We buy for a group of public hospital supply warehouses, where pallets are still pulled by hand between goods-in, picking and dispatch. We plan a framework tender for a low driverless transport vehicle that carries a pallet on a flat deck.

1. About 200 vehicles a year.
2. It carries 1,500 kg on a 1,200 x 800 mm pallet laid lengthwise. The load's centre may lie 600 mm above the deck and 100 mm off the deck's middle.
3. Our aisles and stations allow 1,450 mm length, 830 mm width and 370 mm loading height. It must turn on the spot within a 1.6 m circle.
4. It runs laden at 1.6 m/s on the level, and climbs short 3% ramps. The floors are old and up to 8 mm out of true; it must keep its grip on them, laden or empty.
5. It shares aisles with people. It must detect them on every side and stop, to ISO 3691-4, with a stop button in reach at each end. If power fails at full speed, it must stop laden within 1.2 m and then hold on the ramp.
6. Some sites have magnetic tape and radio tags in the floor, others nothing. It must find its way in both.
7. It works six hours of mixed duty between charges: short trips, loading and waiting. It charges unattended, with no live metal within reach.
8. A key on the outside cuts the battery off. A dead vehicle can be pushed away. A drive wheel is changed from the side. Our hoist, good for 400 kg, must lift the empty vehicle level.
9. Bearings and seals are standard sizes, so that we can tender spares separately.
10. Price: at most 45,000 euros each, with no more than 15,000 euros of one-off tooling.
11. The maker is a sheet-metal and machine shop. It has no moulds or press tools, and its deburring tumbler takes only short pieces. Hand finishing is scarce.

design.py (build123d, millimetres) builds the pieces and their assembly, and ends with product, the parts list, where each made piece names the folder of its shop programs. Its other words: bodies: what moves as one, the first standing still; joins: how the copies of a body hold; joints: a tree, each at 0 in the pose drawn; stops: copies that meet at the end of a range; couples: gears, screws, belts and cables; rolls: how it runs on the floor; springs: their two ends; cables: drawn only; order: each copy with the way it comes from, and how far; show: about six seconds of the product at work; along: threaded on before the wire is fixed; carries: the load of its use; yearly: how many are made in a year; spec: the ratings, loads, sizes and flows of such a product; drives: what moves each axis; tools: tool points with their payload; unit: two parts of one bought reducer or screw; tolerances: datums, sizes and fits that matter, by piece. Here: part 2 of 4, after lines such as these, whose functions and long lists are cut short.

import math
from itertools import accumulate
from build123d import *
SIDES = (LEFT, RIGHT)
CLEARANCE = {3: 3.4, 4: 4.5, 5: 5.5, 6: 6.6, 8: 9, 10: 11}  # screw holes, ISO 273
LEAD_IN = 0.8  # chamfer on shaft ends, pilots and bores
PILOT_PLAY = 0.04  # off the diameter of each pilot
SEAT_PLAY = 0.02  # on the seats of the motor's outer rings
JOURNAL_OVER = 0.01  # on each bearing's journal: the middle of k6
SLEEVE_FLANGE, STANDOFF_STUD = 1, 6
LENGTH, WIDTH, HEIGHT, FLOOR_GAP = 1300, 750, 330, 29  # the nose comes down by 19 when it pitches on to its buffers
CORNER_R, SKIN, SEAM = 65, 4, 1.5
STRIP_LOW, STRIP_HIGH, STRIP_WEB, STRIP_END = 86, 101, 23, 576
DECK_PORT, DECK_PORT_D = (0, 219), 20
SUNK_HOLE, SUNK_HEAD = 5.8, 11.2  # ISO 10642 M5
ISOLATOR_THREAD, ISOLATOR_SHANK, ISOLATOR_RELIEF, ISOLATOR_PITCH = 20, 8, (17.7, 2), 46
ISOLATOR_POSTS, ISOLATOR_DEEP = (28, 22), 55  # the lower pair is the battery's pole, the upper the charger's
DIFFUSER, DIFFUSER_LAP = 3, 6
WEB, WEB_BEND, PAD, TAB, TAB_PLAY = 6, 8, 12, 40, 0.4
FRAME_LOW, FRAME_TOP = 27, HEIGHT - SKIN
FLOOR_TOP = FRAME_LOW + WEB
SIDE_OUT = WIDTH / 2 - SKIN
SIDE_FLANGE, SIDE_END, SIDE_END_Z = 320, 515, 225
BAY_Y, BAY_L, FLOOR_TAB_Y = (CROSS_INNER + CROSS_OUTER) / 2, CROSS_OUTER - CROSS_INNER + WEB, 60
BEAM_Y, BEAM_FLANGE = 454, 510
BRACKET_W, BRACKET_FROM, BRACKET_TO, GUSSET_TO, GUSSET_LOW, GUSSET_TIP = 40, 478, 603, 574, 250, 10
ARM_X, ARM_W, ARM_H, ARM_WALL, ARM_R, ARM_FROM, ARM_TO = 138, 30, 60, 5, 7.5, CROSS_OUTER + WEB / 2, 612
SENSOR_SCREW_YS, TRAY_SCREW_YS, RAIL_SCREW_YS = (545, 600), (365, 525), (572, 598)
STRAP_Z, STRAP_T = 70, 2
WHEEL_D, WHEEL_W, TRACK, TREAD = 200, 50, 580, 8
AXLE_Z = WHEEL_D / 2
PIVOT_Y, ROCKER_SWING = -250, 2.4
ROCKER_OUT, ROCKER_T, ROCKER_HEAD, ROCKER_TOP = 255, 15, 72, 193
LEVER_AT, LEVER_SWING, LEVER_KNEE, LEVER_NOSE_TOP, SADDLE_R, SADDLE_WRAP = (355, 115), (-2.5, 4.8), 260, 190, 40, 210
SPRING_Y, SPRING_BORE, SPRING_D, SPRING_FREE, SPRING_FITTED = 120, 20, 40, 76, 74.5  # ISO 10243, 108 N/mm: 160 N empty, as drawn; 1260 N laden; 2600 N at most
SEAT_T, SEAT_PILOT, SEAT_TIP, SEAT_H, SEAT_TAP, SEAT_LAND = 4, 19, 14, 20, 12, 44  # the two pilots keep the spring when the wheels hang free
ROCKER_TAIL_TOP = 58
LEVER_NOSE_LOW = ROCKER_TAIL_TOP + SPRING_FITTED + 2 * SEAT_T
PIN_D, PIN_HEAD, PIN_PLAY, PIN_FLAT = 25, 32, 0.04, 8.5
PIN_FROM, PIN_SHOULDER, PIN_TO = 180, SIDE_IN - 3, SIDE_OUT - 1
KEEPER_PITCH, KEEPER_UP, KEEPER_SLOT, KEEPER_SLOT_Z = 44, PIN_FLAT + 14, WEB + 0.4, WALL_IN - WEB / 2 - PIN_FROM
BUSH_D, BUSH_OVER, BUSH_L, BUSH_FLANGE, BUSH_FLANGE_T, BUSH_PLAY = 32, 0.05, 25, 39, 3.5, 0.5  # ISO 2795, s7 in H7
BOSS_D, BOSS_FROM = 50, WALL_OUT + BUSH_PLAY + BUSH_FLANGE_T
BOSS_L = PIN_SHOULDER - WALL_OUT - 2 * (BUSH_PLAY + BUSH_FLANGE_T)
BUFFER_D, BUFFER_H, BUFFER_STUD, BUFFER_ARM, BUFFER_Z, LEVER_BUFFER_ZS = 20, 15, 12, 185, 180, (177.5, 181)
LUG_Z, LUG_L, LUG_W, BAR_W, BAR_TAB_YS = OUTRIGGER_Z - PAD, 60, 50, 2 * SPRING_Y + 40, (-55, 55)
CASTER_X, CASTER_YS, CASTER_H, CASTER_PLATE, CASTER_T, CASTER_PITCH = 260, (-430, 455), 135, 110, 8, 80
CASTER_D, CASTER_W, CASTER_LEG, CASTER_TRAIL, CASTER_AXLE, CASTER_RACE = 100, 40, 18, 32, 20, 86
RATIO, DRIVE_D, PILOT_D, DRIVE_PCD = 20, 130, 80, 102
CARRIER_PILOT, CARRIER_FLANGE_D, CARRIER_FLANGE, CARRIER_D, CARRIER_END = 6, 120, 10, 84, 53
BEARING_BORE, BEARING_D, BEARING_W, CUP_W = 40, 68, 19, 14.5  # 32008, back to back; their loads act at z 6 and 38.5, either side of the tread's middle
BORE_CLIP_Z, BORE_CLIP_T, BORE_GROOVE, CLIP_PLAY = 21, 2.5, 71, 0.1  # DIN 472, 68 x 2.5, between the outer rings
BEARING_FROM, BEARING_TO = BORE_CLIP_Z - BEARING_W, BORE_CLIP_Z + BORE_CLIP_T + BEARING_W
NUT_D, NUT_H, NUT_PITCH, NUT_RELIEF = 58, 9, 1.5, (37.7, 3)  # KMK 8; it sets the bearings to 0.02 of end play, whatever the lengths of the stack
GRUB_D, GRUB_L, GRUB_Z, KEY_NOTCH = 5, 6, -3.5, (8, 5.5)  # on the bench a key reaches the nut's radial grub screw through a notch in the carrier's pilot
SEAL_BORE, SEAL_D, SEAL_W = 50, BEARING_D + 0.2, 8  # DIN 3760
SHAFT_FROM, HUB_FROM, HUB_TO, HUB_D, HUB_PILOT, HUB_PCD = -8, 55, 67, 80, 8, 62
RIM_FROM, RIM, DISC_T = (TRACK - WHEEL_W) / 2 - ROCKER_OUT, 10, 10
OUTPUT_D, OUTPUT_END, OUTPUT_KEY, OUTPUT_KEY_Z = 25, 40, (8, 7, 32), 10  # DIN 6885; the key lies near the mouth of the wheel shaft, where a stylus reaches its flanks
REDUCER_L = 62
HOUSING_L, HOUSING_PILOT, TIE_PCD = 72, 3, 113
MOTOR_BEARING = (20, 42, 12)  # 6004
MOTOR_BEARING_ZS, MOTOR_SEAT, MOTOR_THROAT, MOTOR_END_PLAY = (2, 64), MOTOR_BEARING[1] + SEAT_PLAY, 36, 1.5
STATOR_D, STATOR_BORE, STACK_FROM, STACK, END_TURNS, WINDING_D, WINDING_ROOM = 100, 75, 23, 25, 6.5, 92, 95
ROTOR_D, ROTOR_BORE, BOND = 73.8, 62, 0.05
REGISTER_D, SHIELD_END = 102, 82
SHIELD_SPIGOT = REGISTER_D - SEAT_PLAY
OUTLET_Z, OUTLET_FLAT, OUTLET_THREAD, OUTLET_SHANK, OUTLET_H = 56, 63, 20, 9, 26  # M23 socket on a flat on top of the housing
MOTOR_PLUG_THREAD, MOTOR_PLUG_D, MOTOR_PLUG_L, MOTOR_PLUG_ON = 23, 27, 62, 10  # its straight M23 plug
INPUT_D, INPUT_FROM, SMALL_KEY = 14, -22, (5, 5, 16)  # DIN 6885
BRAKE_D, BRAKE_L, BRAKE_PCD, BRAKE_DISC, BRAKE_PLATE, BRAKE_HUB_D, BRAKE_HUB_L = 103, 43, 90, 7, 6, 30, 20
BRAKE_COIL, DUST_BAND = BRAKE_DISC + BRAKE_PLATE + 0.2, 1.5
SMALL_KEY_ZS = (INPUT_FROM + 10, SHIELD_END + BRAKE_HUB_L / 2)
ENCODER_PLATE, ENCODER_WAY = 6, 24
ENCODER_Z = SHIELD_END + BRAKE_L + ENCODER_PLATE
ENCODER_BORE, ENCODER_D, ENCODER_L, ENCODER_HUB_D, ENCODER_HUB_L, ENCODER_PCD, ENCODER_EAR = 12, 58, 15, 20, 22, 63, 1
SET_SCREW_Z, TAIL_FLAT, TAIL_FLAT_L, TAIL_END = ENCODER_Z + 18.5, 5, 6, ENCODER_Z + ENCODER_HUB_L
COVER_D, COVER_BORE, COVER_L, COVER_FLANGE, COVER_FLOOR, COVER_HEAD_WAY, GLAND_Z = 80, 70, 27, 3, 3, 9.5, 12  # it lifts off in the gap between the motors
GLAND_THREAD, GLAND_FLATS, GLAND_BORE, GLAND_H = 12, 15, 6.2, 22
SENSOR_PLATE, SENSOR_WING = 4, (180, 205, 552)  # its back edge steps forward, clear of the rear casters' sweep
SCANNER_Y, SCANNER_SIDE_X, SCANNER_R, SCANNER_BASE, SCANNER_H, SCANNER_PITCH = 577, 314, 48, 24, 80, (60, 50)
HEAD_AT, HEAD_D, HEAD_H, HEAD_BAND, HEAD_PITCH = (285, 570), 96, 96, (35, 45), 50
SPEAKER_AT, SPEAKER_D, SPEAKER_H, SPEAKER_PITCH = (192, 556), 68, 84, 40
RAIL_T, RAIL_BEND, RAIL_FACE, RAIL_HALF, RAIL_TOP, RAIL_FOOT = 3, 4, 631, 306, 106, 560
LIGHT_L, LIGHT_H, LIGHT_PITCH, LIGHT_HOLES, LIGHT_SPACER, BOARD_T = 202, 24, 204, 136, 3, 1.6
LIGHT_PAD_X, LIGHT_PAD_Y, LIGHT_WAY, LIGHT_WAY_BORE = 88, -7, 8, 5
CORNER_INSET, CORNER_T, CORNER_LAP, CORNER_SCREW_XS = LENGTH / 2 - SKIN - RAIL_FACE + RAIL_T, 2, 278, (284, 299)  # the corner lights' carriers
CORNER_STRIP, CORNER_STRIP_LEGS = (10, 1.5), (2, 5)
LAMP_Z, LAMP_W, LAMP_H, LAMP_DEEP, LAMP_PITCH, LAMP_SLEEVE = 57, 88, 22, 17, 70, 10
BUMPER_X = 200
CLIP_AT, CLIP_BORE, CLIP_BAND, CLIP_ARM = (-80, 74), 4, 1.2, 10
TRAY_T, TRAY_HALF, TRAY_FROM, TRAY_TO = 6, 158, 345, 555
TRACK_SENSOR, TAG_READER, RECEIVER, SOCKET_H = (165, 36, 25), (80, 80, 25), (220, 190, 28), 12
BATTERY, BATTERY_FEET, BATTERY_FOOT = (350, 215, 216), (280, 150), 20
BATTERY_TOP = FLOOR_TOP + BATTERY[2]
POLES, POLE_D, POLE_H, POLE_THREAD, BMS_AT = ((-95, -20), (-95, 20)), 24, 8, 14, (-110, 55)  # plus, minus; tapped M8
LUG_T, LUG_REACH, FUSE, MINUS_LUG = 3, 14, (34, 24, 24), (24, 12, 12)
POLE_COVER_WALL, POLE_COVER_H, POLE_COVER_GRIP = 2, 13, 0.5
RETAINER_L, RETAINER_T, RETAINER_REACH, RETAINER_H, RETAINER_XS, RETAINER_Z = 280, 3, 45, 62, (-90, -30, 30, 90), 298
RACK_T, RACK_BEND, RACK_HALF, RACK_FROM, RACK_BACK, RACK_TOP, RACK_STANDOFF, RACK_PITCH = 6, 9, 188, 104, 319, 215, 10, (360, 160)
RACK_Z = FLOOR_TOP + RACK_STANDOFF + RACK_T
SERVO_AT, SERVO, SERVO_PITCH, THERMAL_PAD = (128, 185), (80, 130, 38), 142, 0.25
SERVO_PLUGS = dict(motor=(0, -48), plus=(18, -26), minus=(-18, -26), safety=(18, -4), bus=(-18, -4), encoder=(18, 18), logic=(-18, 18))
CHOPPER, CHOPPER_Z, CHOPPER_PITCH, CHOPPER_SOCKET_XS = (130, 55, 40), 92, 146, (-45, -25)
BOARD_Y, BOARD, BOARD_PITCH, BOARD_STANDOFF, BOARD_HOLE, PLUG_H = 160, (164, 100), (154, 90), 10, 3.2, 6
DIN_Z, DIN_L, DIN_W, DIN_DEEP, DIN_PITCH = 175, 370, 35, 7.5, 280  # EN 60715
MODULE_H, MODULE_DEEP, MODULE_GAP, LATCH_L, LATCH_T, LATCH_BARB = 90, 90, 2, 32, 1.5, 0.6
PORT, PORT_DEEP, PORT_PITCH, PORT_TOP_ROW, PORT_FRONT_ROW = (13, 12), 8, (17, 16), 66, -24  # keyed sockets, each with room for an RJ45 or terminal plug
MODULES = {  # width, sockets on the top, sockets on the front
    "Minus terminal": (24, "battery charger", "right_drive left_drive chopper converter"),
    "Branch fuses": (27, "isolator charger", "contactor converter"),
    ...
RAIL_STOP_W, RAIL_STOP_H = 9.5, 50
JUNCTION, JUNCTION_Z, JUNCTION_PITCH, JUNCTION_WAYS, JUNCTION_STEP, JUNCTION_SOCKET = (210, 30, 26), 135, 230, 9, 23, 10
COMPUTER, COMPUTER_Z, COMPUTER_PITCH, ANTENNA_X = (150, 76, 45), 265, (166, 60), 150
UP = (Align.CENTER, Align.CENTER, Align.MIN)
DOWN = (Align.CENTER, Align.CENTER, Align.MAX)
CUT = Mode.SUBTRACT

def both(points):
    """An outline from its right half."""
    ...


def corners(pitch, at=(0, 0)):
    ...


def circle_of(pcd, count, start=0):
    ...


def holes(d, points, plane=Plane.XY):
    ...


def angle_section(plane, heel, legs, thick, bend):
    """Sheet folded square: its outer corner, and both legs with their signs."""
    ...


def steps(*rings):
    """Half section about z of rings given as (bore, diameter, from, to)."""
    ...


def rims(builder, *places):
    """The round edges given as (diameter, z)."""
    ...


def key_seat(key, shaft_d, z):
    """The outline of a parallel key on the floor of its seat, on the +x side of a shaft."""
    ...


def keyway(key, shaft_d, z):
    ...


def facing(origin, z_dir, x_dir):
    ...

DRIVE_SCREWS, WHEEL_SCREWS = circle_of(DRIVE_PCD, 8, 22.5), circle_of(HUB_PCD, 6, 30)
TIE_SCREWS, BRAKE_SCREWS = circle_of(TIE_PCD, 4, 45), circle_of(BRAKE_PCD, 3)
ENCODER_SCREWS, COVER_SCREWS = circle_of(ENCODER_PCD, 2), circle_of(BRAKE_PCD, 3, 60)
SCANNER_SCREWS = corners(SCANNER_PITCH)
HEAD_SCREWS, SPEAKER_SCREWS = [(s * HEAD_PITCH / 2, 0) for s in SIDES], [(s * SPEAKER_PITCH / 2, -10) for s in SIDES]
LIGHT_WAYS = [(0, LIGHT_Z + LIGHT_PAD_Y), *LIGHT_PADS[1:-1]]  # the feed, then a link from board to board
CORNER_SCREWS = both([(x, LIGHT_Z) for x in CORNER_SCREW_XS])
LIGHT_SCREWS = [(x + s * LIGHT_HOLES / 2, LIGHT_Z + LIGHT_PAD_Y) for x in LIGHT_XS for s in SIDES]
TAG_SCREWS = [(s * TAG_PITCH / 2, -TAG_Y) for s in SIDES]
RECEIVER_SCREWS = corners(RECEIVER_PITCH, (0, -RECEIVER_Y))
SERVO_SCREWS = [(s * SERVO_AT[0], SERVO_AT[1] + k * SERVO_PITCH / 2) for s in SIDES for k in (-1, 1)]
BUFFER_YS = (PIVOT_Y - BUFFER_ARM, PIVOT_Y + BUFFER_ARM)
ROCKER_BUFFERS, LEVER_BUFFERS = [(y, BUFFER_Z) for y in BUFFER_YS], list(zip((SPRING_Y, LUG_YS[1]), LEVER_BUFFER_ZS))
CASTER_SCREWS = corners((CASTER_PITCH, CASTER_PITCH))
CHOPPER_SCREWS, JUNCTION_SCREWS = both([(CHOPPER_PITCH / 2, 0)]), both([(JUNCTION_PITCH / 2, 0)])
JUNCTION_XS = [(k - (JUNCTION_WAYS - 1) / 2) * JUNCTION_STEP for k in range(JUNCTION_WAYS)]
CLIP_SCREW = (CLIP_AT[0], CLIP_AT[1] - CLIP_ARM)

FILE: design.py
def make_lifting_gusset():
    """Takes the pull of an eye bolt from the cap bracket into the end beam's web."""
    root, top = BEAM_Y + WEB, FRAME_TOP - WEB - PAD
    with BuildPart() as gusset:
        with BuildSketch(Plane.YZ):
            Polygon((-root, GUSSET_LOW), (-root, top), (-GUSSET_TO, top), (-GUSSET_TO, top - GUSSET_TIP), (-root - GUSSET_TIP, GUSSET_LOW), align=None)
        extrude(amount=WEB / 2, both=True)
    return gusset.part


def make_nose_arm():
    with BuildPart() as arm:
        with BuildSketch(Plane.XZ.offset(ARM_FROM)):
            RectangleRounded(ARM_W, ARM_H, ARM_R)
            RectangleRounded(ARM_W - 2 * ARM_WALL, ARM_H - 2 * ARM_WALL, ARM_R - ARM_WALL, mode=CUT)
        extrude(amount=ARM_TO - ARM_FROM)
        extrude(holes(5, [(0, -y) for y in SENSOR_SCREW_YS]), ARM_H, mode=CUT)
        extrude(holes(5, [(0, -y) for y in TRAY_SCREW_YS + RAIL_SCREW_YS]), -ARM_H, mode=CUT)
    return arm.part


# ================================================================ rockers, levers and casters
def buffer_notches(buffers):
    """The buffers stand in notches: after 1.5 mm of squeeze, steel meets steel."""
    with BuildSketch(Plane.YZ) as notches:
        with Locations(*buffers):
            Rectangle(BUFFER_D + 6, BUFFER_H, align=(Align.CENTER, Align.MIN))
    return notches.sketch


def edge_taps(buffers, seat_z, way):
    """The blind M6 holes in the edge of a rocker or lever, each as (y, z, way along z, depth of thread)."""
    return [*[(y, z, -1, BUFFER_STUD + 2) for y, z in buffers], (SPRING_Y, seat_z, way, SEAT_TAP)]


ROCKER_TAPS, LEVER_TAPS = edge_taps(ROCKER_BUFFERS, ROCKER_TAIL_TOP, -1), edge_taps(LEVER_BUFFERS, LEVER_NOSE_LOW, 1)


def make_rocker_plate():
    nose, seat, low = CASTER_YS[0] - CASTER_PLATE / 2, CASTER_H + PAD, AXLE_Z - ROCKER_HEAD
    heel, tail = nose + CASTER_PLATE + 4, SPRING_Y + SEAT_LAND / 2
    with BuildPart() as plate:
        with BuildSketch(Plane.YZ):
            Polygon((nose + 6, seat), (heel, seat), (heel + 20, CASTER_H - 5), (PIVOT_Y - 25, AXLE_Z - 40), (0, low), (tail, low), (tail, ROCKER_TAIL_TOP),
                    (tail - SEAT_LAND, ROCKER_TAIL_TOP), (ROCKER_HEAD / 2, AXLE_Z + 30), (ROCKER_HEAD / 2, AXLE_Z + 60), (BUFFER_YS[1] + LUG_W / 2, ROCKER_TOP),
                    (BUFFER_YS[0] - LUG_W / 2, ROCKER_TOP), (nose + 6, seat + 14), align=None)
            with Locations((0, AXLE_Z)):
                Circle(ROCKER_HEAD)
                Circle(PILOT_D / 2, mode=CUT)
            with Locations((PIVOT_Y, AXLE_Z)):
                Circle(BOSS_D / 2 + 0.15, mode=CUT)
        extrude(amount=ROCKER_T / 2, both=True)
        extrude(buffer_notches(ROCKER_BUFFERS), ROCKER_T, both=True, mode=CUT)
        extrude(holes(CLEARANCE[8], [(y, AXLE_Z + z) for y, z in DRIVE_SCREWS], Plane.YZ), ROCKER_T, both=True, mode=CUT)
        for y, z, way, deep in ROCKER_TAPS:
            extrude(holes(5, [(0, y)], Plane.XY.offset(z)), way * (deep + 4), mode=CUT)
            extrude(holes(6, [(0, y)], Plane.XY.offset(z)), way * deep, mode=CUT)
    return plate.part


def make_lever_plate():
    """Reaches from the rear caster over the scanner's shelf to the spring. Its boss is welded into a saddle, which is open below for the caster's sweep."""
    nose, tail, seat = SPRING_Y - SEAT_LAND / 2, CASTER_YS[1] + CASTER_PLATE / 2, CASTER_H + PAD
    under = math.radians(SADDLE_WRAP - 180) / 2
    fore, aft = ((LEVER_AT[0] + k * SADDLE_R * math.cos(under), LEVER_AT[1] - SADDLE_R * math.sin(under)) for k in (-1, 1))
    with BuildPart() as plate:
        with BuildSketch(Plane.YZ):
            Polygon((nose, LEVER_NOSE_LOW), (LEVER_KNEE, LEVER_NOSE_LOW), fore, LEVER_AT, aft, (tail - CASTER_PLATE - 4, seat), (tail - 6, seat), (tail - 6, seat + 14),
                    (CASTER_YS[1], ROCKER_TOP), (nose, LEVER_NOSE_TOP), align=None)
            with Locations(LEVER_AT):
                Circle(BOSS_D / 2 + 0.15, mode=CUT)
        extrude(amount=ROCKER_T / 2, both=True)
        extrude(buffer_notches(LEVER_BUFFERS), ROCKER_T, both=True, mode=CUT)
        for y, z, way, deep in LEVER_TAPS:
            extrude(holes(5, [(0, y)], Plane.XY.offset(z)), way * (deep + 4), mode=CUT)
            extrude(holes(6, [(0, y)], Plane.XY.offset(z)), way * deep, mode=CUT)
    return plate.part


def make_spring_seat():
    """A flange for the spring's ground end, and a pilot that tapers so that the spring may lean."""
    with BuildPart() as seat:
        with BuildSketch(Plane.XZ):
            Polygon((0, 0), (SPRING_D / 2, 0), (SPRING_D / 2, SEAT_T), (SEAT_PILOT / 2, SEAT_T), (SEAT_PILOT / 2, 2 * SEAT_T), (SEAT_TIP / 2, SEAT_H), (0, SEAT_H), align=None)
        revolve(axis=Axis.Z)
        Hole(CLEARANCE[6] / 2)
    return seat.part


def make_pivot_boss():
    with BuildPart() as boss:
        revolve(steps((BUSH_D, BOSS_D, 0, BOSS_L)), Axis.Z)
        chamfer(rims(boss, *[(d, z) for d in (BUSH_D, BOSS_D) for z in (0, BOSS_L)]), LEAD_IN)
    return boss.part


def make_caster_pad():
    with BuildPart() as pad:
        with BuildSketch():
            RectangleRounded(CASTER_PLATE, CASTER_PLATE, 8)
        extrude(amount=PAD)
        extrude(holes(10, CASTER_SCREWS), PAD, mode=CUT)
    return pad.part


def make_pivot_pin():
    """Its shoulder takes the rocker's outward thrust, and the keeper plate passes that to the long wall."""
    d, head, shoulder, length = PIN_D - PIN_PLAY, PIN_HEAD - PIN_PLAY, PIN_SHOULDER - PIN_FROM, PIN_TO - PIN_FROM
    with BuildPart() as pin:
        revolve(steps((0, d, 0, shoulder), (0, head, shoulder, length)), Axis.Z)
        chamfer(rims(pin, (d, 0), (head, shoulder), (head, length)), LEAD_IN)
        with Locations((0, PIN_FLAT, KEEPER_SLOT_Z)):  # slot for the keeper plate, DIN 15058
            Box(PIN_D, PIN_D, KEEPER_SLOT, align=(Align.CENTER, Align.MIN, Align.CENTER), mode=CUT)
    return pin.part


def make_keeper_plate():
    with BuildPart() as keeper:
        with BuildSketch():
            RectangleRounded(KEEPER_PITCH + 24, 2 * (KEEPER_UP - PIN_FLAT - 0.2), 3)
        extrude(amount=WEB)
        extrude(holes(CLEARANCE[6], both([(KEEPER_PITCH / 2, 0)])), WEB, mode=CUT)
    return keeper.part


def make_pivot_bush():
    with BuildPart() as bush:
        revolve(steps((PIN_D, BUSH_FLANGE, 0, BUSH_FLANGE_T), (PIN_D, BUSH_D + BUSH_OVER, BUSH_FLANGE_T - BUSH_L, 0)), Axis.Z)
    return bush.part


def make_buffer():
    with BuildPart() as buffer:
        revolve(steps((0, BUFFER_D, 0, BUFFER_H), (0, 6, -BUFFER_STUD, 0)), Axis.Z)
        fillet(rims(buffer, (BUFFER_D, BUFFER_H)), 2)
    return buffer.part


def make_caster_plate():
    with BuildPart() as plate:
        with BuildSketch():
            RectangleRounded(CASTER_PLATE - 4, CASTER_PLATE - 4, 8)
        extrude(amount=-CASTER_T)
        revolve(steps((0, 40, -CASTER_T - 14, -CASTER_T), (0, 60, -CASTER_T - 14, -CASTER_T - 8)), Axis.Z)  # king pin and inner race
        extrude(holes(CLEARANCE[10], CASTER_SCREWS), -CASTER_T, mode=CUT)
    return plate.part


def make_caster_fork():
    crown, axle = CASTER_D + 3 - CASTER_H, (CASTER_TRAIL, CASTER_D / 2 - CASTER_H)
    with BuildPart() as fork:
        revolve(steps((0, CASTER_RACE, crown, -CASTER_T - 0.1)), Axis.Z)
        revolve(steps((0, 40.1, -CASTER_T - 14.1, -CASTER_T), (0, 60.1, -CASTER_T - 14.1, -CASTER_T - 7.9)), Axis.Z, mode=CUT)
        with BuildSketch(Plane.YZ):
            Polygon((-38, crown), (40, crown), (axle[0] + 20, axle[1]), (axle[0] - 18, axle[1] - 8), align=None)
            with Locations(axle):
                Circle(20)
        extrude(amount=CASTER_LEG / 2 - 0.5, both=True)
        extrude(holes(CASTER_AXLE, [axle], Plane.YZ), CASTER_LEG / 2 + CASTER_W, both=True)
        for s in SIDES:  # axle heads
            extrude(holes(CASTER_AXLE + 10, [axle], Plane.YZ.offset(s * (CASTER_LEG / 2 + CASTER_W))), -s * 3.9)
    return fork.part


def make_caster_wheel():
    with BuildPart() as wheel:
        revolve(steps((CASTER_AXLE + 0.1, CASTER_D, 0, CASTER_W)), Axis.Z)
        fillet(rims(wheel, (CASTER_D, 0), (CASTER_D, CASTER_W)), 4)
        revolve(steps((44, CASTER_D - 28, 0, 8), (44, CASTER_D - 28, CASTER_W - 8, CASTER_W), (0, CASTER_AXLE + 12, CASTER_W - 4, CASTER_W)), Axis.Z, mode=CUT)
    return wheel.part


# ================================================================ wheel end
def make_bearing_carrier():
    pilot = PILOT_D - PILOT_PLAY
    with BuildPart() as carrier:
        revolve(steps((BEARING_D, pilot, -CARRIER_PILOT, 0), (BEARING_D, CARRIER_FLANGE_D, 0, CARRIER_FLANGE),
                      (BEARING_D, CARRIER_D, CARRIER_FLANGE, CARRIER_END)), Axis.Z)
        revolve(steps((0, BORE_GROOVE, BORE_CLIP_Z - CLIP_PLAY, BORE_CLIP_Z + BORE_CLIP_T)), Axis.Z, mode=CUT)
        chamfer(rims(carrier, (pilot, -CARRIER_PILOT), (BEARING_D, -CARRIER_PILOT), (BEARING_D, CARRIER_END), (CARRIER_D, CARRIER_END),
                     (CARRIER_FLANGE_D, CARRIER_FLANGE)), LEAD_IN)
        extrude(holes(CLEARANCE[8], DRIVE_SCREWS), CARRIER_FLANGE, mode=CUT)
        with Locations((0, 0, -CARRIER_PILOT)):  # for the key that locks the nut
            Box(KEY_NOTCH[0], PILOT_D, KEY_NOTCH[1], align=(Align.CENTER, Align.MIN, Align.MIN), mode=CUT)
    return carrier.part


def make_wheel_shaft():
    journal, end, pilot, (neck, relief) = BEARING_BORE + JOURNAL_OVER, HUB_TO + HUB_PILOT, BEARING_BORE - PILOT_PLAY, NUT_RELIEF
    with BuildPart() as shaft:
        revolve(steps((OUTPUT_D, BEARING_BORE, SHAFT_FROM, BEARING_FROM), (OUTPUT_D, neck, BEARING_FROM, BEARING_FROM + relief),
                      (OUTPUT_D, journal, BEARING_FROM + relief, BEARING_TO), (OUTPUT_D, SEAL_BORE, BEARING_TO, HUB_FROM),
                      (OUTPUT_D, HUB_D, HUB_FROM, HUB_TO), (OUTPUT_D, pilot, HUB_TO, end)), Axis.Z)
        chamfer(rims(shaft, (BEARING_BORE, SHAFT_FROM), (OUTPUT_D, SHAFT_FROM), (SEAL_BORE, BEARING_TO), (pilot, end), (HUB_D, HUB_FROM)), LEAD_IN)
        extrude(keyway(OUTPUT_KEY, OUTPUT_D, SHAFT_FROM), end - SHAFT_FROM, mode=CUT)
        extrude(holes(8, WHEEL_SCREWS), HUB_TO, mode=CUT)
    return shaft.part


RACEWAY = ((28.2, 0), (31.8, CUP_W))  # radius and height, from the outer ring's back


def make_bearing_cup():
    with BuildPart() as cup:
        with BuildSketch(Plane.XZ):
            Polygon(RACEWAY[0], (BEARING_D / 2, 0), (BEARING_D / 2, CUP_W), RACEWAY[1], align=None)
        revolve(axis=Axis.Z)
    return cup.part


def make_bearing_cone():
    """The inner ring with its rollers and cage as one body."""
    (r0, z0), (r1, z1), bore, rib = *RACEWAY, BEARING_BORE / 2, SEAL_BORE / 2 + 2
    with BuildPart() as cone:
        with BuildSketch(Plane.XZ):
            Polygon((bore, z0), (rib - 3, z0), (rib - 3, z0 + 2), (r0 + 2 * (r1 - r0) / CUP_W - 0.05, z0 + 2), (r1 - 0.05, z1), (rib, z1 + 2), (rib, BEARING_W), (bore, BEARING_W), align=None)
        revolve(axis=Axis.Z)
    return cone.part


GRUB = facing((0, NUT_D / 2 - 0.5, GRUB_Z), (0, 1, 0), (-1, 0, 0))
NUT_GRUB = Pos(0, 0, -BEARING_FROM) * GRUB


def make_bearing_nut():
    """Its grub screw presses a threaded insert onto the shaft; the insert is drawn in one with the nut."""
    with BuildPart() as nut:
        revolve(steps((BEARING_BORE, NUT_D, -NUT_H, -2), (BEARING_BORE, SEAL_BORE, -2, 0)), Axis.Z)
        with PolarLocations(NUT_D / 2, 4, 45):  # slots for a socket spanner
            Box(5, 6, NUT_H, align=DOWN, mode=CUT)
        with Locations(NUT_GRUB):
            Cylinder(GRUB_D / 2, 2 * GRUB_L, mode=CUT)
    return nut.part


CORE_R, RIM_TO, CORE_FILLET = WHEEL_D / 2 - TREAD, RIM_FROM + WHEEL_W, 8
CORE_DISH = [(CORE_R - RIM, RIM_FROM), (CORE_R - RIM - 2, RIM_TO - 10), (HUB_D / 2 + 8, HUB_TO)]  # inside, from the rim to the disc
CORE_CROWN = [(HUB_D / 2 + 14, HUB_TO + DISC_T), (CORE_R - 4, RIM_TO)]


def make_wheel_core():
    with BuildPart() as core:
        with BuildSketch(Plane.XZ) as section:
            Polygon(*CORE_DISH, (BEARING_BORE / 2, HUB_TO), (BEARING_BORE / 2, HUB_TO + DISC_T), *CORE_CROWN, (CORE_R, RIM_TO), (CORE_R, RIM_FROM), align=None)
            fillet(section.vertices().sort_by_distance((*CORE_DISH[1], 0))[0], CORE_FILLET)
        revolve(axis=Axis.Z)
        chamfer(rims(core, (BEARING_BORE, HUB_TO)), LEAD_IN)
        extrude(holes(CLEARANCE[8], WHEEL_SCREWS), HUB_TO + DISC_T, mode=CUT)
    return core.part


def make_wheel_tread():
    middle = (RIM_FROM + RIM_TO) / 2
    with BuildPart() as tread:
        with BuildSketch(Plane.XZ) as section:  # slightly crowned
            Polygon((CORE_R, RIM_FROM), (WHEEL_D / 2 - 0.5, RIM_FROM), (WHEEL_D / 2, middle), (WHEEL_D / 2 - 0.5, RIM_TO), (CORE_R, RIM_TO), align=None)
            fillet(section.vertices().group_by(Axis.X)[1], 3)
        revolve(axis=Axis.Z)
    return tread.part


def make_wheel_ring():
    """A disc under the wheel's screws, which also closes the hollow shaft."""
    with BuildPart() as ring:
        Cylinder(HUB_D / 2 + 4, WEB, align=UP)
        extrude(holes(CLEARANCE[8], WHEEL_SCREWS), WEB, mode=CUT)
    return ring.part


def make_ring(bore, d, width):
    with BuildPart() as ring:
        revolve(steps((bore, d, 0, width)), Axis.Z)
    return ring.part


def make_ball_ring(outer):
    """A ring of a 6004. The row of balls is a bead in the outer ring that runs in the inner ring's groove."""
    (bore, d, width), land = MOTOR_BEARING, 27
    with BuildPart() as ring:
        if outer:
            revolve(steps((land + 0.4, d, 0, width), (land - 0.6, d, width / 2 - 1, width / 2 + 1)), Axis.Z)
        else:
            revolve(steps((bore, land, 0, width)), Axis.Z)
            revolve(steps((land - 1, d, width / 2 - 1.05, width / 2 + 1.05)), Axis.Z, mode=CUT)
    return ring.part


def make_circlip(bore, d, thick):
    with BuildPart() as clip:
        revolve(steps((bore, d, 0, thick)), Axis.Z, revolution_arc=345)
    return clip.part


def make_wave_spring():
    """Three waves, as they stand between the bearing and its shoulder."""
    r, wide, thick = (MOTOR_THROAT + MOTOR_BEARING[1]) / 4 - 0.4, 3.5, 0.4
    with BuildPart() as spring:
        for k, angle in enumerate(range(0, 360, 60)):
            for turn, high in ((angle, k % 2), (angle + 30, 0.5), (angle + 60, 1 - k % 2)):
                with BuildSketch(Plane.XZ.rotated((0, 0, turn))):
                    with Locations((r, high * (MOTOR_END_PLAY - thick) + thick / 2)):
                        Rectangle(wide, thick)
            loft()
    return spring.part


def make_shaft_seal():
    with BuildPart() as seal:
        revolve(steps((SEAL_D - 4, SEAL_D, 0, SEAL_W), (SEAL_BORE + 1, SEAL_D, SEAL_W - 2, SEAL_W), (SEAL_BORE, SEAL_BORE + 5, 1, SEAL_W - 2)), Axis.Z)
    return seal.part


def make_key(key):
    with BuildPart() as part:
        with BuildSketch(Plane.YZ):
            SlotOverall(key[2], key[0], rotation=90)
        extrude(amount=key[1])
    return part.part


# ================================================================ reducer and motor
REDUCER_BACK = -ROCKER_T - REDUCER_L


def make_reducer_housing():
    with BuildPart() as housing:
        revolve(steps((0, DRIVE_D, REDUCER_BACK, -ROCKER_T), (0, PILOT_D - PILOT_PLAY, -ROCKER_T, 5 - ROCKER_T)), Axis.Z)
        revolve(steps((0, PILOT_D, REDUCER_BACK, REDUCER_BACK + 4), (0, 32.1, REDUCER_BACK, REDUCER_BACK + 12),
                      (0, 90, REDUCER_BACK + 12, -ROCKER_T - 12), (0, 50.1, -ROCKER_T - 12, 0)), Axis.Z, mode=CUT)
        extrude(holes(8, DRIVE_SCREWS, Plane.XY.offset(-ROCKER_T)), -18, mode=CUT)
        extrude(holes(5, TIE_SCREWS, Plane.XY.offset(REDUCER_BACK)), 22, mode=CUT)
    return housing.part


def make_reducer_output():
    with BuildPart() as carrier:
        revolve(steps((33, 88, REDUCER_BACK + 12.2, REDUCER_BACK + 28), (17, 88, REDUCER_BACK + 28, REDUCER_BACK + 43),
                      (0, 88, REDUCER_BACK + 43, -ROCKER_T - 12.2), (0, 50, -ROCKER_T - 12.2, 5 - ROCKER_T),
                      (0, OUTPUT_D - 0.02, 5 - ROCKER_T, OUTPUT_END)), Axis.Z)
        chamfer(rims(carrier, (OUTPUT_D - 0.02, OUTPUT_END)), LEAD_IN)
        extrude(key_seat(OUTPUT_KEY, OUTPUT_D, OUTPUT_KEY_Z), OUTPUT_KEY[1], mode=CUT)
    return carrier.part


def make_reducer_input():
    with BuildPart() as sun:
        revolve(steps((INPUT_D + 0.02, 32, INPUT_FROM - 0.2, -4), (0, 32, -27.8, INPUT_FROM - 0.2), (0, 16, -42, -27.8)), Axis.Z)
        extrude(keyway(SMALL_KEY, INPUT_D, -4), INPUT_FROM + 4, mode=CUT)
    return sun.part


OUTLET = facing((0, OUTLET_FLAT, OUTLET_Z), (0, 1, 0), (-1, 0, 0))
GLAND = facing((0, COVER_D / 2, GLAND_Z), (0, 1, 0), (-1, 0, 0))


def make_motor_housing():
    pilot, seat_end, register = PILOT_D - PILOT_PLAY, MOTOR_BEARING_ZS[0] + MOTOR_BEARING[2], MOTOR_BEARING_ZS[1] - 0.5
    with BuildPart() as housing:
        revolve(steps((MOTOR_THROAT, pilot, -HOUSING_PILOT, 0), (MOTOR_THROAT, DRIVE_D, 0, HOUSING_L)), Axis.Z)
        revolve(steps((0, MOTOR_SEAT, MOTOR_BEARING_ZS[0], seat_end), (0, WINDING_ROOM, seat_end, STACK_FROM),
                      (0, STATOR_D + BOND, STACK_FROM, register), (0, REGISTER_D, register, HOUSING_L)), Axis.Z, mode=CUT)
        chamfer(rims(housing, (pilot, -HOUSING_PILOT), (MOTOR_SEAT, seat_end), (REGISTER_D, HOUSING_L), (DRIVE_D, 0), (DRIVE_D, HOUSING_L)), LEAD_IN)
        chamfer(rims(housing, (STATOR_D + BOND, register)), LEAD_IN / 2)
        extrude(holes(CLEARANCE[5], TIE_SCREWS), HOUSING_L, mode=CUT)
        with Locations(OUTLET):
            Box(DRIVE_D, 2 * DRIVE_D, DRIVE_D, align=UP, mode=CUT)
            Cylinder(OUTLET_THREAD / 2, OUTLET_FLAT - STATOR_BORE / 2, align=DOWN, mode=CUT)
    return housing.part


def make_motor_socket():
    with BuildPart() as socket:
        extrude(hex_socket(25, 0), 6)
        revolve(steps((0, OUTLET_THREAD, -OUTLET_SHANK, 0), (0, MOTOR_PLUG_THREAD, 6, OUTLET_H)), Axis.Z)
        with Locations((0, 0, OUTLET_H)):  # the plug's mouth and its key
            Cylinder(9.5, 10, align=DOWN, mode=CUT)
        with Locations((0, 9.5, OUTLET_H)):
            Box(2.5, 2, 10, align=DOWN)
    return socket.part


def make_motor_plug():
    """Coupling nut, body and cable clamp; its insert lies in the socket's mouth and is left out."""
    with BuildPart() as plug:
        revolve(steps((0, MOTOR_PLUG_D, 0, 20), (0, MOTOR_PLUG_D - 2, 20, MOTOR_PLUG_L - 14), (0, MOTOR_PLUG_D - 5, MOTOR_PLUG_L - 14, MOTOR_PLUG_L)), Axis.Z)
        revolve(steps((0, MOTOR_PLUG_THREAD, 0, MOTOR_PLUG_ON)), Axis.Z, mode=CUT)
        chamfer(rims(plug, (MOTOR_PLUG_D, 0), (MOTOR_PLUG_D - 5, MOTOR_PLUG_L)), LEAD_IN)
    return plug.part


def make_end_shield():
    start = MOTOR_BEARING_ZS[1]
    with BuildPart() as shield:
        revolve(steps((MOTOR_THROAT, SHIELD_SPIGOT, start, HOUSING_L), (MOTOR_THROAT, DRIVE_D, HOUSING_L, SHIELD_END)), Axis.Z)
        revolve(steps((0, MOTOR_SEAT, start, start + MOTOR_BEARING[2] + MOTOR_END_PLAY)), Axis.Z, mode=CUT)
        chamfer(rims(shield, (SHIELD_SPIGOT, start), (MOTOR_SEAT, start), (DRIVE_D, SHIELD_END)), LEAD_IN / 2)
        extrude(holes(CLEARANCE[5], TIE_SCREWS), SHIELD_END, mode=CUT)
        extrude(holes(5, BRAKE_SCREWS), SHIELD_END, mode=CUT)
    return shield.part

def make_motor_shaft():
    journal, (first, second) = MOTOR_BEARING[0] + JOURNAL_OVER, MOTOR_BEARING_ZS
    drum, tail = ROTOR_BORE - BOND, ENCODER_BORE - SEAT_PLAY
    with BuildPart() as shaft:
        revolve(steps((0, INPUT_D, INPUT_FROM, first), (0, journal, first, first + MOTOR_BEARING[2]), (0, 25, first + MOTOR_BEARING[2], second),
                      (0, ROTOR_BORE + 3, STACK_FROM - 3, STACK_FROM), (0, drum, STACK_FROM, STACK_FROM + STACK),
                      (0, journal, second, second + MOTOR_BEARING[2]), (0, INPUT_D, second + MOTOR_BEARING[2], ENCODER_Z - 1), (0, tail, ENCODER_Z - 1, TAIL_END)), Axis.Z)
        chamfer(rims(shaft, (INPUT_D, INPUT_FROM), (journal, first), (drum, STACK_FROM + STACK), (journal, second + MOTOR_BEARING[2]), (tail, TAIL_END)), LEAD_IN)
        chamfer(rims(shaft, (INPUT_D, ENCODER_Z - 1)), LEAD_IN / 2)
        for z in SMALL_KEY_ZS:
            extrude(key_seat(SMALL_KEY, INPUT_D, z), SMALL_KEY[1], mode=CUT)
        with Locations((TAIL_FLAT, 0, TAIL_END)):  # for the encoder's set screw
            Box(ENCODER_BORE, ENCODER_BORE, TAIL_FLAT_L, align=(Align.MIN, Align.CENTER, Align.MAX), mode=CUT)
    return shaft.part


def make_stator_windings():
    with BuildPart() as windings:
        revolve(steps((STATOR_BORE + 2, WINDING_D, -END_TURNS, 0), (STATOR_BORE + 2, WINDING_D, STACK, STACK + END_TURNS)), Axis.Z)
        fillet([e for e in windings.edges().filter_by(GeomType.CIRCLE) if not -1 < e.arc_center.Z < STACK + 1], 2.5)
        extrude(holes(5, circle_of((STATOR_BORE + WINDING_D) / 2 + 1, 12)), STACK)
    return windings.part


def make_stator_stack():
    with BuildPart() as stack:
        revolve(steps((STATOR_BORE, STATOR_D, 0, STACK)), Axis.Z)
        extrude(holes(5, circle_of((STATOR_BORE + WINDING_D) / 2 + 1, 12)), STACK, mode=CUT)
    return stack.part


def make_brake_body():
    with BuildPart() as body:
        revolve(steps((BRAKE_HUB_D + 1, BRAKE_D, BRAKE_COIL, BRAKE_L)), Axis.Z)
        extrude(holes(9, BRAKE_SCREWS), BRAKE_COIL)  # spacer sleeves
        extrude(holes(5.3, BRAKE_SCREWS), BRAKE_L, mode=CUT)
    return body.part


def make_brake_armature():
    with BuildPart() as plate:
        revolve(steps((BRAKE_HUB_D + 1, BRAKE_D - 2 * DUST_BAND - 0.2, BRAKE_DISC, BRAKE_DISC + BRAKE_PLATE)), Axis.Z)
        extrude(holes(9.2, BRAKE_SCREWS), BRAKE_L, mode=CUT)
    return plate.part


def make_brake_disc():
    with BuildPart() as disc:
        revolve(steps((INPUT_D + 0.02, BRAKE_PCD - 11, 0, BRAKE_DISC), (INPUT_D + 0.02, BRAKE_HUB_D, 0, BRAKE_HUB_L)), Axis.Z)
        extrude(keyway(SMALL_KEY, INPUT_D, 0), BRAKE_HUB_L, mode=CUT)
    return disc.part


def make_encoder_plate():
    with BuildPart() as plate:
        revolve(steps((ENCODER_WAY, BRAKE_D + 1, -ENCODER_PLATE, 0)), Axis.Z)
        for d, screws in ((CLEARANCE[5], BRAKE_SCREWS), (4, COVER_SCREWS), (3, ENCODER_SCREWS)):
            extrude(holes(d, screws), -ENCODER_PLATE, mode=CUT)
    return plate.part


def make_encoder_ring():
    """The encoder's hollow shaft."""
    with BuildPart() as ring:
        revolve(steps((ENCODER_BORE, ENCODER_HUB_D, 0, ENCODER_HUB_L)), Axis.Z)
        extrude(holes(3, [(0, SET_SCREW_Z - ENCODER_Z)], Plane.YZ), ENCODER_HUB_D, mode=CUT)
    return ring.part


def make_encoder_reader():
    """It rides on the hollow shaft in bearings of its own; a spring plate with two drilled ears keeps it from turning."""
    with BuildPart() as reader:
        revolve(steps((0, ENCODER_D, ENCODER_EAR, ENCODER_L)), Axis.Z)
        with BuildSketch():
            SlotCenterToCenter(ENCODER_PCD - 4, 10)
        extrude(amount=ENCODER_EAR)
        extrude(holes(CLEARANCE[3] + 0.4, ENCODER_SCREWS), ENCODER_EAR, mode=CUT)
        extrude(holes(7, ENCODER_SCREWS, Plane.XY.offset(ENCODER_EAR)), ENCODER_L, mode=CUT)
        Hole(ENCODER_HUB_D / 2 + 0.05)
    return reader.part


def make_motor_cover():
    """Closes the encoder in; its flange passes round the heads of the brake's screws."""
    with BuildPart() as cover:
        revolve(steps((COVER_BORE, BRAKE_D + 1, 0, COVER_FLANGE), (COVER_BORE, COVER_D, 0, COVER_L), (0, COVER_D, COVER_L - COVER_FLOOR, COVER_L)), Axis.Z)
        chamfer(rims(cover, (COVER_D, COVER_L), (COVER_BORE, 0)), LEAD_IN)
        extrude(holes(CLEARANCE[4], COVER_SCREWS), COVER_FLANGE, mode=CUT)
        extrude(holes(COVER_HEAD_WAY, BRAKE_SCREWS), COVER_FLANGE, mode=CUT)
        with Locations(GLAND):
            Cylinder(GLAND_THREAD / 2, COVER_D / 4, align=DOWN, mode=CUT)
    return cover.part


def make_gland():
    with BuildPart() as gland:
        extrude(hex_socket(GLAND_FLATS, 0), 3.5)
        revolve(steps((0, GLAND_THREAD, -8, 7), (0, GLAND_FLATS * 1.1, 7, GLAND_H)), Axis.Z)
        fillet(rims(gland, (GLAND_FLATS * 1.1, GLAND_H)), 3)
        Hole(GLAND_BORE / 2)
    return gland.part


# ================================================================ sensors and lights
def make_sensor_plate():
    front, back, half, (inner, outer, wing) = RAIL_FACE - RAIL_T - CORNER_T - 3, SCANNER_Y - SCANNER_R - 4, SIDE_FLANGE + 22, SENSOR_WING
    screws = [(x, y - SCANNER_Y) for x, y in SCANNER_SCREWS]
    screws += [(s * at[0] + x, y - at[1]) for at, pattern in ((HEAD_AT, HEAD_SCREWS), (SPEAKER_AT, SPEAKER_SCREWS)) for s in SIDES for x, y in pattern]
    with BuildPart() as plate:
        with BuildSketch() as outline:
            Polygon(*both([(half, -front), (half, -wing), (outer, -wing), (inner, -back)]), align=None)
            fillet(outline.vertices().group_by(Axis.Y)[0], 35)
            fillet([v for v in outline.vertices() if v.Y > -wing - 1], 10)
        extrude(amount=-SENSOR_PLATE)
        extrude(holes(CLEARANCE[4], screws), -SENSOR_PLATE, mode=CUT)
        extrude(holes(CLEARANCE[5] + 0.5, [(s * ARM_X, -y) for s in SIDES for y in SENSOR_SCREW_YS]), -SENSOR_PLATE, mode=CUT)
    return plate.part


def make_light_rail():
    face, low = Plane.XZ.offset(RAIL_FACE), FLOOR_TOP - RAIL_T
    with BuildPart() as rail:
        extrude(angle_section(Plane.YZ, (-RAIL_FACE, low), (RAIL_FACE - RAIL_FOOT, RAIL_TOP - low), RAIL_T, RAIL_BEND), RAIL_HALF, both=True)
        extrude(holes(CLEARANCE[5] + 0.5, [(s * ARM_X, -y) for s in SIDES for y in RAIL_SCREW_YS]), FLOOR_TOP, mode=CUT)
        extrude(holes(3, LIGHT_SCREWS + CORNER_SCREWS, face), -RAIL_T, mode=CUT)
        extrude(holes(CLEARANCE[6], both([(BUMPER_X, LAMP_Z)]), face), -RAIL_T, mode=CUT)
        extrude(holes(CLEARANCE[4], [CLIP_SCREW], face), -RAIL_T, mode=CUT)
        extrude(holes(CLEARANCE[3], both([(LAMP_PITCH / 2, LAMP_Z)]), face), -RAIL_T, mode=CUT)
        extrude(holes(LIGHT_WAY, [(0, LAMP_Z), *LIGHT_WAYS], face), -RAIL_T, mode=CUT)
    return rail.part


CORNER_LIGHT_R = CORNER_R - SKIN - CORNER_INSET


def make_corner_light_carrier():
    """Laps behind the light rail's end, and follows the diffuser round the corner to the flank."""
    legs = (CORNER_LAP + CORNER_INSET - SIDE_OUT, LENGTH / 2 - SKIN - CORNER_INSET - STRIP_END + DIFFUSER_LAP)
    with BuildPart() as carrier:
        extrude(angle_section(Plane.XY, (-CORNER_INSET, CORNER_INSET), legs, CORNER_T, CORNER_LIGHT_R - CORNER_T), LIGHT_H / 2, both=True)
        extrude(holes(CLEARANCE[3], [(x - SIDE_OUT, 0) for x in CORNER_SCREW_XS], Plane.XZ), -CORNER_INSET - CORNER_T, mode=CUT)
    return carrier.part


def make_corner_light_strip():
    (wide, thick), (front, flank) = CORNER_STRIP, CORNER_STRIP_LEGS
    r, inset = CORNER_LIGHT_R + thick, CORNER_INSET - thick
    with BuildPart() as strip:
        extrude(angle_section(Plane.XY, (-inset, inset), (-r - front, r + flank), thick, CORNER_LIGHT_R), wide / 2, both=True)
    return strip.part


def make_floor_tray():
    with BuildPart() as tray:
        with BuildSketch():
            with Locations((0, -(TRAY_FROM + TRAY_TO) / 2)):
                RectangleRounded(2 * TRAY_HALF, TRAY_TO - TRAY_FROM, 12)
        extrude(amount=-TRAY_T)
        extrude(holes(8, [(s * ARM_X, -y) for s in SIDES for y in TRAY_SCREW_YS]), -TRAY_T, mode=CUT)
        extrude(holes(CLEARANCE[4] + 0.5, RECEIVER_SCREWS + TAG_SCREWS), -TRAY_T, mode=CUT)
    return tray.part


def make_scanner():
    with BuildPart() as scanner:
        with BuildSketch():
            Circle(SCANNER_R)
            Rectangle(2 * SCANNER_R, SCANNER_R, align=(Align.CENTER, Align.MIN))
        extrude(amount=SCANNER_BASE)
        chamfer(scanner.edges().group_by(Axis.Z)[-1], 3)
        with Locations((0, 0, SCANNER_BASE)):  # optics hood
            Cone(30, 40, SCANNER_H - SCANNER_BASE - 8, align=UP)
        revolve(steps((0, 84, SCANNER_H - 8, SCANNER_H)), Axis.Z)
        extrude(holes(16, [(0, 11)], Plane.XZ), -SCANNER_R - 12)  # M12 socket
        extrude(holes(4, SCANNER_SCREWS), 10, mode=CUT)
    return scanner.part


def make_sensor_head():
    with BuildPart() as head:
        revolve(steps((0, HEAD_D, 0, HEAD_BAND[0]), (0, HEAD_D - 10, *HEAD_BAND), (0, HEAD_D, HEAD_BAND[1], HEAD_H), (0, 16, HEAD_H, HEAD_H + 12)), Axis.Z)
        chamfer(rims(head, (HEAD_D, HEAD_BAND[0]), (HEAD_D, HEAD_H)), 1.5)
        extrude(holes(4, HEAD_SCREWS), 10, mode=CUT)
    return head.part


def make_speaker():
    with BuildPart() as speaker:
        revolve(steps((0, SPEAKER_D, 0, SPEAKER_H), (0, 12, SPEAKER_H, SPEAKER_H + 10)), Axis.Z)
        fillet(rims(speaker, (SPEAKER_D, SPEAKER_H)), 4)
        extrude(holes(4, SPEAKER_SCREWS), 10, mode=CUT)
    return speaker.part


def make_lamp():
    with BuildPart() as lamp:
        with BuildSketch():
            RectangleRounded(LAMP_W, LAMP_H, 7)
        extrude(amount=LAMP_DEEP - 2)
        fillet(lamp.edges().group_by(Axis.Z)[-1], 2)
        with Locations((0, 0, LAMP_DEEP - 2)), GridLocations(13, 0, 6, 1):  # a lens over each LED
            Cone(5.5, 3, 2, align=UP)
        Cylinder(LIGHT_WAY / 2 - 0.5, LAMP_SLEEVE, align=DOWN)  # sleeve for the lead
        extrude(holes(3, both([(LAMP_PITCH / 2, 0)])), 9, mode=CUT)
    return lamp.part


def make_board(size, screws):
    with BuildPart() as board:
        Box(*size, BOARD_T, align=UP)
        extrude(holes(BOARD_HOLE, screws), BOARD_T, mode=CUT)
    return board.part


def make_light_board():
    return make_board((LIGHT_L, LIGHT_H), both([(LIGHT_HOLES / 2, LIGHT_PAD_Y)]))


def make_distribution_board():
    return make_board(BOARD, corners(BOARD_PITCH))


def make_floor_unit(size, screws, *sockets):
    """A potted unit that is screwed on from below, with its sockets on top."""
    with BuildPart() as unit:
        Box(*size, align=UP)
        fillet(unit.edges().filter_by(Axis.Z), 5)
        extrude(holes(15, sockets), size[2] + SOCKET_H)
        extrude(holes(4, screws), 10, mode=CUT)
    return unit.part


# ================================================================ supply and controls
def make_battery():
    with BuildPart() as battery:
        Box(*BATTERY, align=UP)
        fillet(battery.edges().filter_by(Axis.Z), 10)
        extrude(holes(BATTERY_FOOT, corners(BATTERY_FEET)), -5)
        lid = Plane.XY.offset(BATTERY[2])
        extrude(holes(POLE_D, POLES, lid), POLE_H)
        extrude(holes(8, POLES, lid.offset(POLE_H)), -POLE_THREAD, mode=CUT)
        extrude(holes(15, [BMS_AT], lid), SOCKET_H)  # M12 socket of the management's CAN bus
        with Locations((0, 0, BATTERY[2])):  # carrying handle, over the centre of mass
            Box(130, 22, 38, align=UP)
            Box(100, 22, 26, align=UP, mode=CUT)
    return battery.part


def make_pole_lug(body):
    """A tongue under a pole's screw, with an insulated body from which the lead leaves: the main fuse, or a crimped barrel."""
    with BuildPart() as lug:
        with BuildSketch():
            Circle(9)
            Rectangle(LUG_REACH, body[1] / 2, align=(Align.MAX, Align.CENTER))
            Circle(4.2, mode=CUT)
        extrude(amount=LUG_T)
        with Locations((-LUG_REACH, 0, 0)):
            Box(*body, align=(Align.MAX, Align.CENTER, Align.MIN))
    return lug.part


def make_pole_cover():
    """A rubber boot that grips the post, and closes over screw and tongue up to the lug's insulated body."""
    with BuildPart() as cover:
        with BuildSketch(Plane.XY.offset(-POLE_H)):
            Circle(POLE_D / 2 + POLE_COVER_WALL)
            Rectangle(LUG_REACH, POLE_D + 2 * POLE_COVER_WALL, align=(Align.MAX, Align.CENTER))
        extrude(amount=POLE_H + POLE_COVER_H)
        fillet(cover.edges().group_by(Axis.Z)[-1], POLE_COVER_WALL)
        revolve(steps((0, POLE_D - POLE_COVER_GRIP, -POLE_H, POLE_COVER_H - POLE_COVER_WALL)), Axis.Z, mode=CUT)
        with Locations((0, 0, LUG_T)):  # slot for the tongue
            Box(LUG_REACH, FUSE[1] / 2, POLE_H + LUG_T, align=(Align.MAX, Align.CENTER, Align.MAX), mode=CUT)
    return cover.part


def make_battery_retainer():
    with BuildPart() as retainer:
        extrude(angle_section(Plane.YZ, (0, BATTERY_TOP), (-RETAINER_REACH, RETAINER_H), RETAINER_T, RETAINER_T), RETAINER_L / 2, both=True)
        with BuildSketch(Plane.XZ):
            with Locations(*[(x, RETAINER_Z) for x in RETAINER_XS]):
                SlotCenterToCenter(3, CLEARANCE[5], rotation=90)
        extrude(amount=RETAINER_T, mode=CUT)
    return retainer.part


def make_isolator():
    with BuildPart() as isolator:
        Box(60, 46, 45, align=DOWN)
        fillet(isolator.edges().filter_by(Axis.Z), 4)
        extrude(holes(12, corners(ISOLATOR_POSTS)), -ISOLATOR_DEEP)  # shrouded terminals
        Cylinder(ISOLATOR_THREAD / 2 + 1, 3, align=DOWN, mode=CUT)
        Box(6, 6, 12, align=DOWN, mode=CUT)  # socket for the key
        extrude(holes(5, both([(ISOLATOR_PITCH / 2, 0)])), -9, mode=CUT)
    return isolator.part


def make_electronics_tray():
    low = RACK_Z - RACK_T
    with BuildPart() as tray:
        extrude(angle_section(Plane.YZ, (RACK_BACK, low), (RACK_FROM - RACK_BACK, RACK_TOP - low), RACK_T, RACK_BEND), RACK_HALF, both=True)
        extrude(holes(CLEARANCE[5] + 0.5, corners(RACK_PITCH, (0, BAY_Y))), RACK_Z, mode=CUT)
        extrude(holes(4, SERVO_SCREWS), RACK_Z, mode=CUT)
        extrude(holes(3, corners(BOARD_PITCH, (0, BOARD_Y))), RACK_Z, mode=CUT)
        extrude(holes(5, both([(DIN_PITCH / 2, DIN_Z), (CHOPPER_PITCH / 2, CHOPPER_Z)]), Plane.XZ), -RACK_BACK, mode=CUT)
    return tray.part


def make_servo_drive():
    with BuildPart() as servo:
        Box(*SERVO, align=UP)
        Box(SERVO[0], SERVO_PITCH + 12, 5, align=UP)
        with Locations(*[(x, y, SERVO[2]) for x, y in SERVO_PLUGS.values()]):
            Box(24, 16, 10, align=UP)
        extrude(holes(CLEARANCE[4], [(0, k * SERVO_PITCH / 2) for k in (-1, 1)]), 5, mode=CUT)
    return servo.part


def make_flanged_unit(size, screws):
    with BuildPart() as unit:
        Box(*size, align=UP)
        Box(2 * screws[0][0] + 14, size[1], 6, align=UP)
        extrude(holes(CLEARANCE[5], screws), 6, mode=CUT)
    return unit.part


def make_brake_chopper():
    with BuildPart() as chopper:
        add(make_flanged_unit(CHOPPER, CHOPPER_SCREWS))
        extrude(ports([(x, 0) for x in CHOPPER_SOCKET_XS], Plane.XY.offset(CHOPPER[2])), -PORT_DEEP, mode=CUT)
    return chopper.part


def make_junction_block():
    """The leads of an end cap and its light rail plug into its face, in reach with the deck off; the harness leaves by its top."""
    with BuildPart() as block:
        add(make_flanged_unit(JUNCTION, JUNCTION_SCREWS))
        extrude(holes(12, [(x, 0) for x in JUNCTION_XS], Plane.XY.offset(JUNCTION[2])), JUNCTION_SOCKET)
    return block.part


def make_thermal_pad():
    with BuildPart() as pad:
        Box(SERVO[0], SERVO_PITCH + 12, THERMAL_PAD, align=UP)
        extrude(holes(CLEARANCE[4], [(0, k * SERVO_PITCH / 2) for k in (-1, 1)]), THERMAL_PAD, mode=CUT)
    return pad.part


def make_din_rail():
    with BuildPart() as rail:
        with BuildSketch(Plane.YZ):
            Polygon(*both([(13.5, 0), (13.5, DIN_DEEP - 1), (DIN_W / 2, DIN_DEEP - 1), (DIN_W / 2, DIN_DEEP), (12.5, DIN_DEEP), (12.5, 1)]), align=None)
        extrude(amount=DIN_L / 2, both=True)
        extrude(holes(CLEARANCE[5], both([(DIN_PITCH / 2, 0)])), 1, mode=CUT)
    return rail.part


def rail_section(high, deep):
    """What snaps on the rail, seen from its side."""
    edge = DIN_W / 2
    with BuildSketch(Plane.YZ) as section:
        Polygon(*both([(high / 2, 3), (high / 2, deep - 14), (high / 2 - 12, deep)]), align=None)
        Polygon(*both([(edge + 0.2, 3), (edge - LATCH_BARB, DIN_DEEP - 1), (edge, DIN_DEEP - 1), (edge, LATCH_L), (edge - 1, LATCH_L), (edge - 1, DIN_DEEP)]),
                align=None, mode=CUT)
        with Locations(*both([(edge + LATCH_T + 0.5, LATCH_L / 2)])):
            Rectangle(1, LATCH_L, mode=CUT)
    return section.sketch


def ports(points, plane):
    """Mouths of sockets, each with a key."""
    with BuildSketch(plane) as sketch:
        with Locations(*points):
            Rectangle(*PORT)
            with Locations((0, PORT[1] / 2)):
                Rectangle(3, 3, mode=CUT)
    return sketch.sketch


def port_grid(name, face):
    """The sockets on a module's top (1) or front (2), in rows: across, and out from the rail or up from its middle."""
    width, names = MODULES[name][0], MODULES[name][face].split()
    columns, first, way = width // PORT_PITCH[0], (PORT_TOP_ROW, PORT_FRONT_ROW)[face - 1], (-1, 1)[face - 1]
    return {port: ((k % columns - (columns - 1) / 2) * PORT_PITCH[0], first + way * (k // columns) * PORT_PITCH[1]) for k, port in enumerate(names)}


def make_module(name):
    """A rail unit with its sockets."""
    top = Plane((0, MODULE_H / 2, 0), x_dir=(1, 0, 0), z_dir=(0, -1, 0))
    with BuildPart() as module:
        extrude(rail_section(MODULE_H, MODULE_DEEP), MODULES[name][0] / 2, both=True)
        if port_grid(name, 1):
            extrude(ports(port_grid(name, 1).values(), top), PORT_DEEP, mode=CUT)
        extrude(ports(port_grid(name, 2).values(), Plane.XY.offset(MODULE_DEEP)), -PORT_DEEP, mode=CUT)
    return module.part


def make_rail_stop():
    with BuildPart() as stop:
        extrude(rail_section(RAIL_STOP_H, RAIL_STOP_H), RAIL_STOP_W / 2, both=True)
    return stop.part


def make_computer():
    with BuildPart() as computer:
        Box(*COMPUTER, align=UP)
        Box(COMPUTER_PITCH[0] + 14, COMPUTER[1], 6, align=UP)
        with Locations((0, 0, COMPUTER[2])), GridLocations(10, 0, 14, 1):  # cooling fins
            Box(5, COMPUTER[1], 8, align=DOWN, mode=CUT)
        extrude(holes(CLEARANCE[4], corners(COMPUTER_PITCH)), 6, mode=CUT)
    return computer.part


def make_antenna():
    with BuildPart() as antenna:
        revolve(steps((0, 10, -WEB - 6, 0), (0, 20, 0, 12), (0, 13, 12, 80)), Axis.Z)
        fillet(rims(antenna, (13, 80)), 5)
    return antenna.part


def make_antistatic_strap():
    with BuildPart() as strap:
        with BuildSketch():
            with Locations((0, 12)):
                RectangleRounded(25, STRAP_Z + 12, 3, align=(Align.CENTER, Align.MAX))
            Circle(3.6, mode=CUT)
        extrude(amount=STRAP_T)
    return strap.part


def make_grommet(hole, bore, wall, lip):
    with BuildPart() as grommet:
        revolve(steps((bore, hole + 2 * lip, -wall / 2 - lip, wall / 2 + lip)), Axis.Z)
        revolve(steps((hole, 2 * hole, -wall / 2, wall / 2)), Axis.Z, mode=CUT)
    return grommet.part


def make_sleeve(d, length):
    """Takes a screw's preload past the plastic or rubber that it holds."""
    with BuildPart() as sleeve:
        revolve(steps((d + 0.3, d + 9, 0, SLEEVE_FLANGE), (d + 0.3, d + 2, -length, 0)), Axis.Z)
    return sleeve.part


def make_cable_clip():
    r = CLIP_BORE / 2 + CLIP_BAND
    with BuildPart() as clip:
        with BuildSketch(Plane.YZ):
            Rectangle(CLIP_ARM + 5, 2 * CLIP_BAND, align=(Align.MIN, Align.MIN))
            with Locations((0, r)):
                Circle(r)
                Circle(CLIP_BORE / 2, mode=CUT)
        extrude(amount=5, both=True)
        extrude(holes(4.4, [(0, CLIP_ARM)]), r, mode=CUT)
    return clip.part


def make_deck_plug():
    with BuildPart() as plug:
        Cylinder(DECK_PORT_D / 2, SKIN + 2, align=DOWN)
        extrude(hex_socket(8, 0), -SKIN, mode=CUT)
    return plug.part


# ================================================================ standard parts
def hex_socket(flats, z):
    with BuildSketch(Plane.XY.offset(z)) as socket:
        RegularPolygon(flats / 2, 6, major_radius=False)
    return socket.sketch


def make_cap_screw(d, length):  # ISO 4762
    head, flats = {3: (5.5, 2.5), 5: (8.5, 4), 8: (13, 6), 10: (16, 8)}[d]
    with BuildPart() as screw:
        revolve(steps((0, head, 0, d), (0, d, -length, 0)), Axis.Z)
        extrude(hex_socket(flats, d), -0.55 * d, mode=CUT)
    return screw.part


def make_button_screw(d, length):  # ISO 7380
    head, flats = {3: (5.7, 2), 4: (7.6, 2.5), 5: (9.5, 3), 6: (10.5, 4), 8: (14, 5), 10: (17.5, 6)}[d]
    high = 0.55 * d
    with BuildPart() as screw:
        with BuildSketch(Plane.XZ):
            with BuildLine():
                Polyline((0.65 * flats, high), (0, high), (0, -length), (d / 2, -length), (d / 2, 0), (head / 2, 0), (head / 2, 0.15 * high))
                RadiusArc((head / 2, 0.15 * high), (0.65 * flats, high), -0.6 * head)
            make_face()
        revolve(axis=Axis.Z)
        extrude(hex_socket(flats, high), -0.6 * high, mode=CUT)
    return screw.part


def make_sunk_screw(length):  # ISO 10642 M5
    with BuildPart() as screw:
        Cone(2.5, SUNK_HEAD / 2, SUNK_HEAD / 2 - 2.5, align=DOWN)
        Cylinder(2.5, length, align=DOWN)
        extrude(hex_socket(3, 0), -2, mode=CUT)
    return screw.part


def make_set_screw(d, length):  # ISO 4026
    with BuildPart() as screw:
        Cylinder(d / 2, length, align=DOWN)
        extrude(hex_socket(d / 2, 0), -2, mode=CUT)
    return screw.part


def make_lock_nut(d):  # ISO 10511
    flats, body, high = {4: (7, 3.2, 5), 6: (10, 5.2, 7), 10: (16, 8.4, 11.4)}[d]
    with BuildPart() as nut:
        extrude(hex_socket(flats, 0), body)
        Cylinder(0.47 * flats, high, align=UP)
        Cylinder(d / 2, high, align=UP, mode=CUT)
    return nut.part
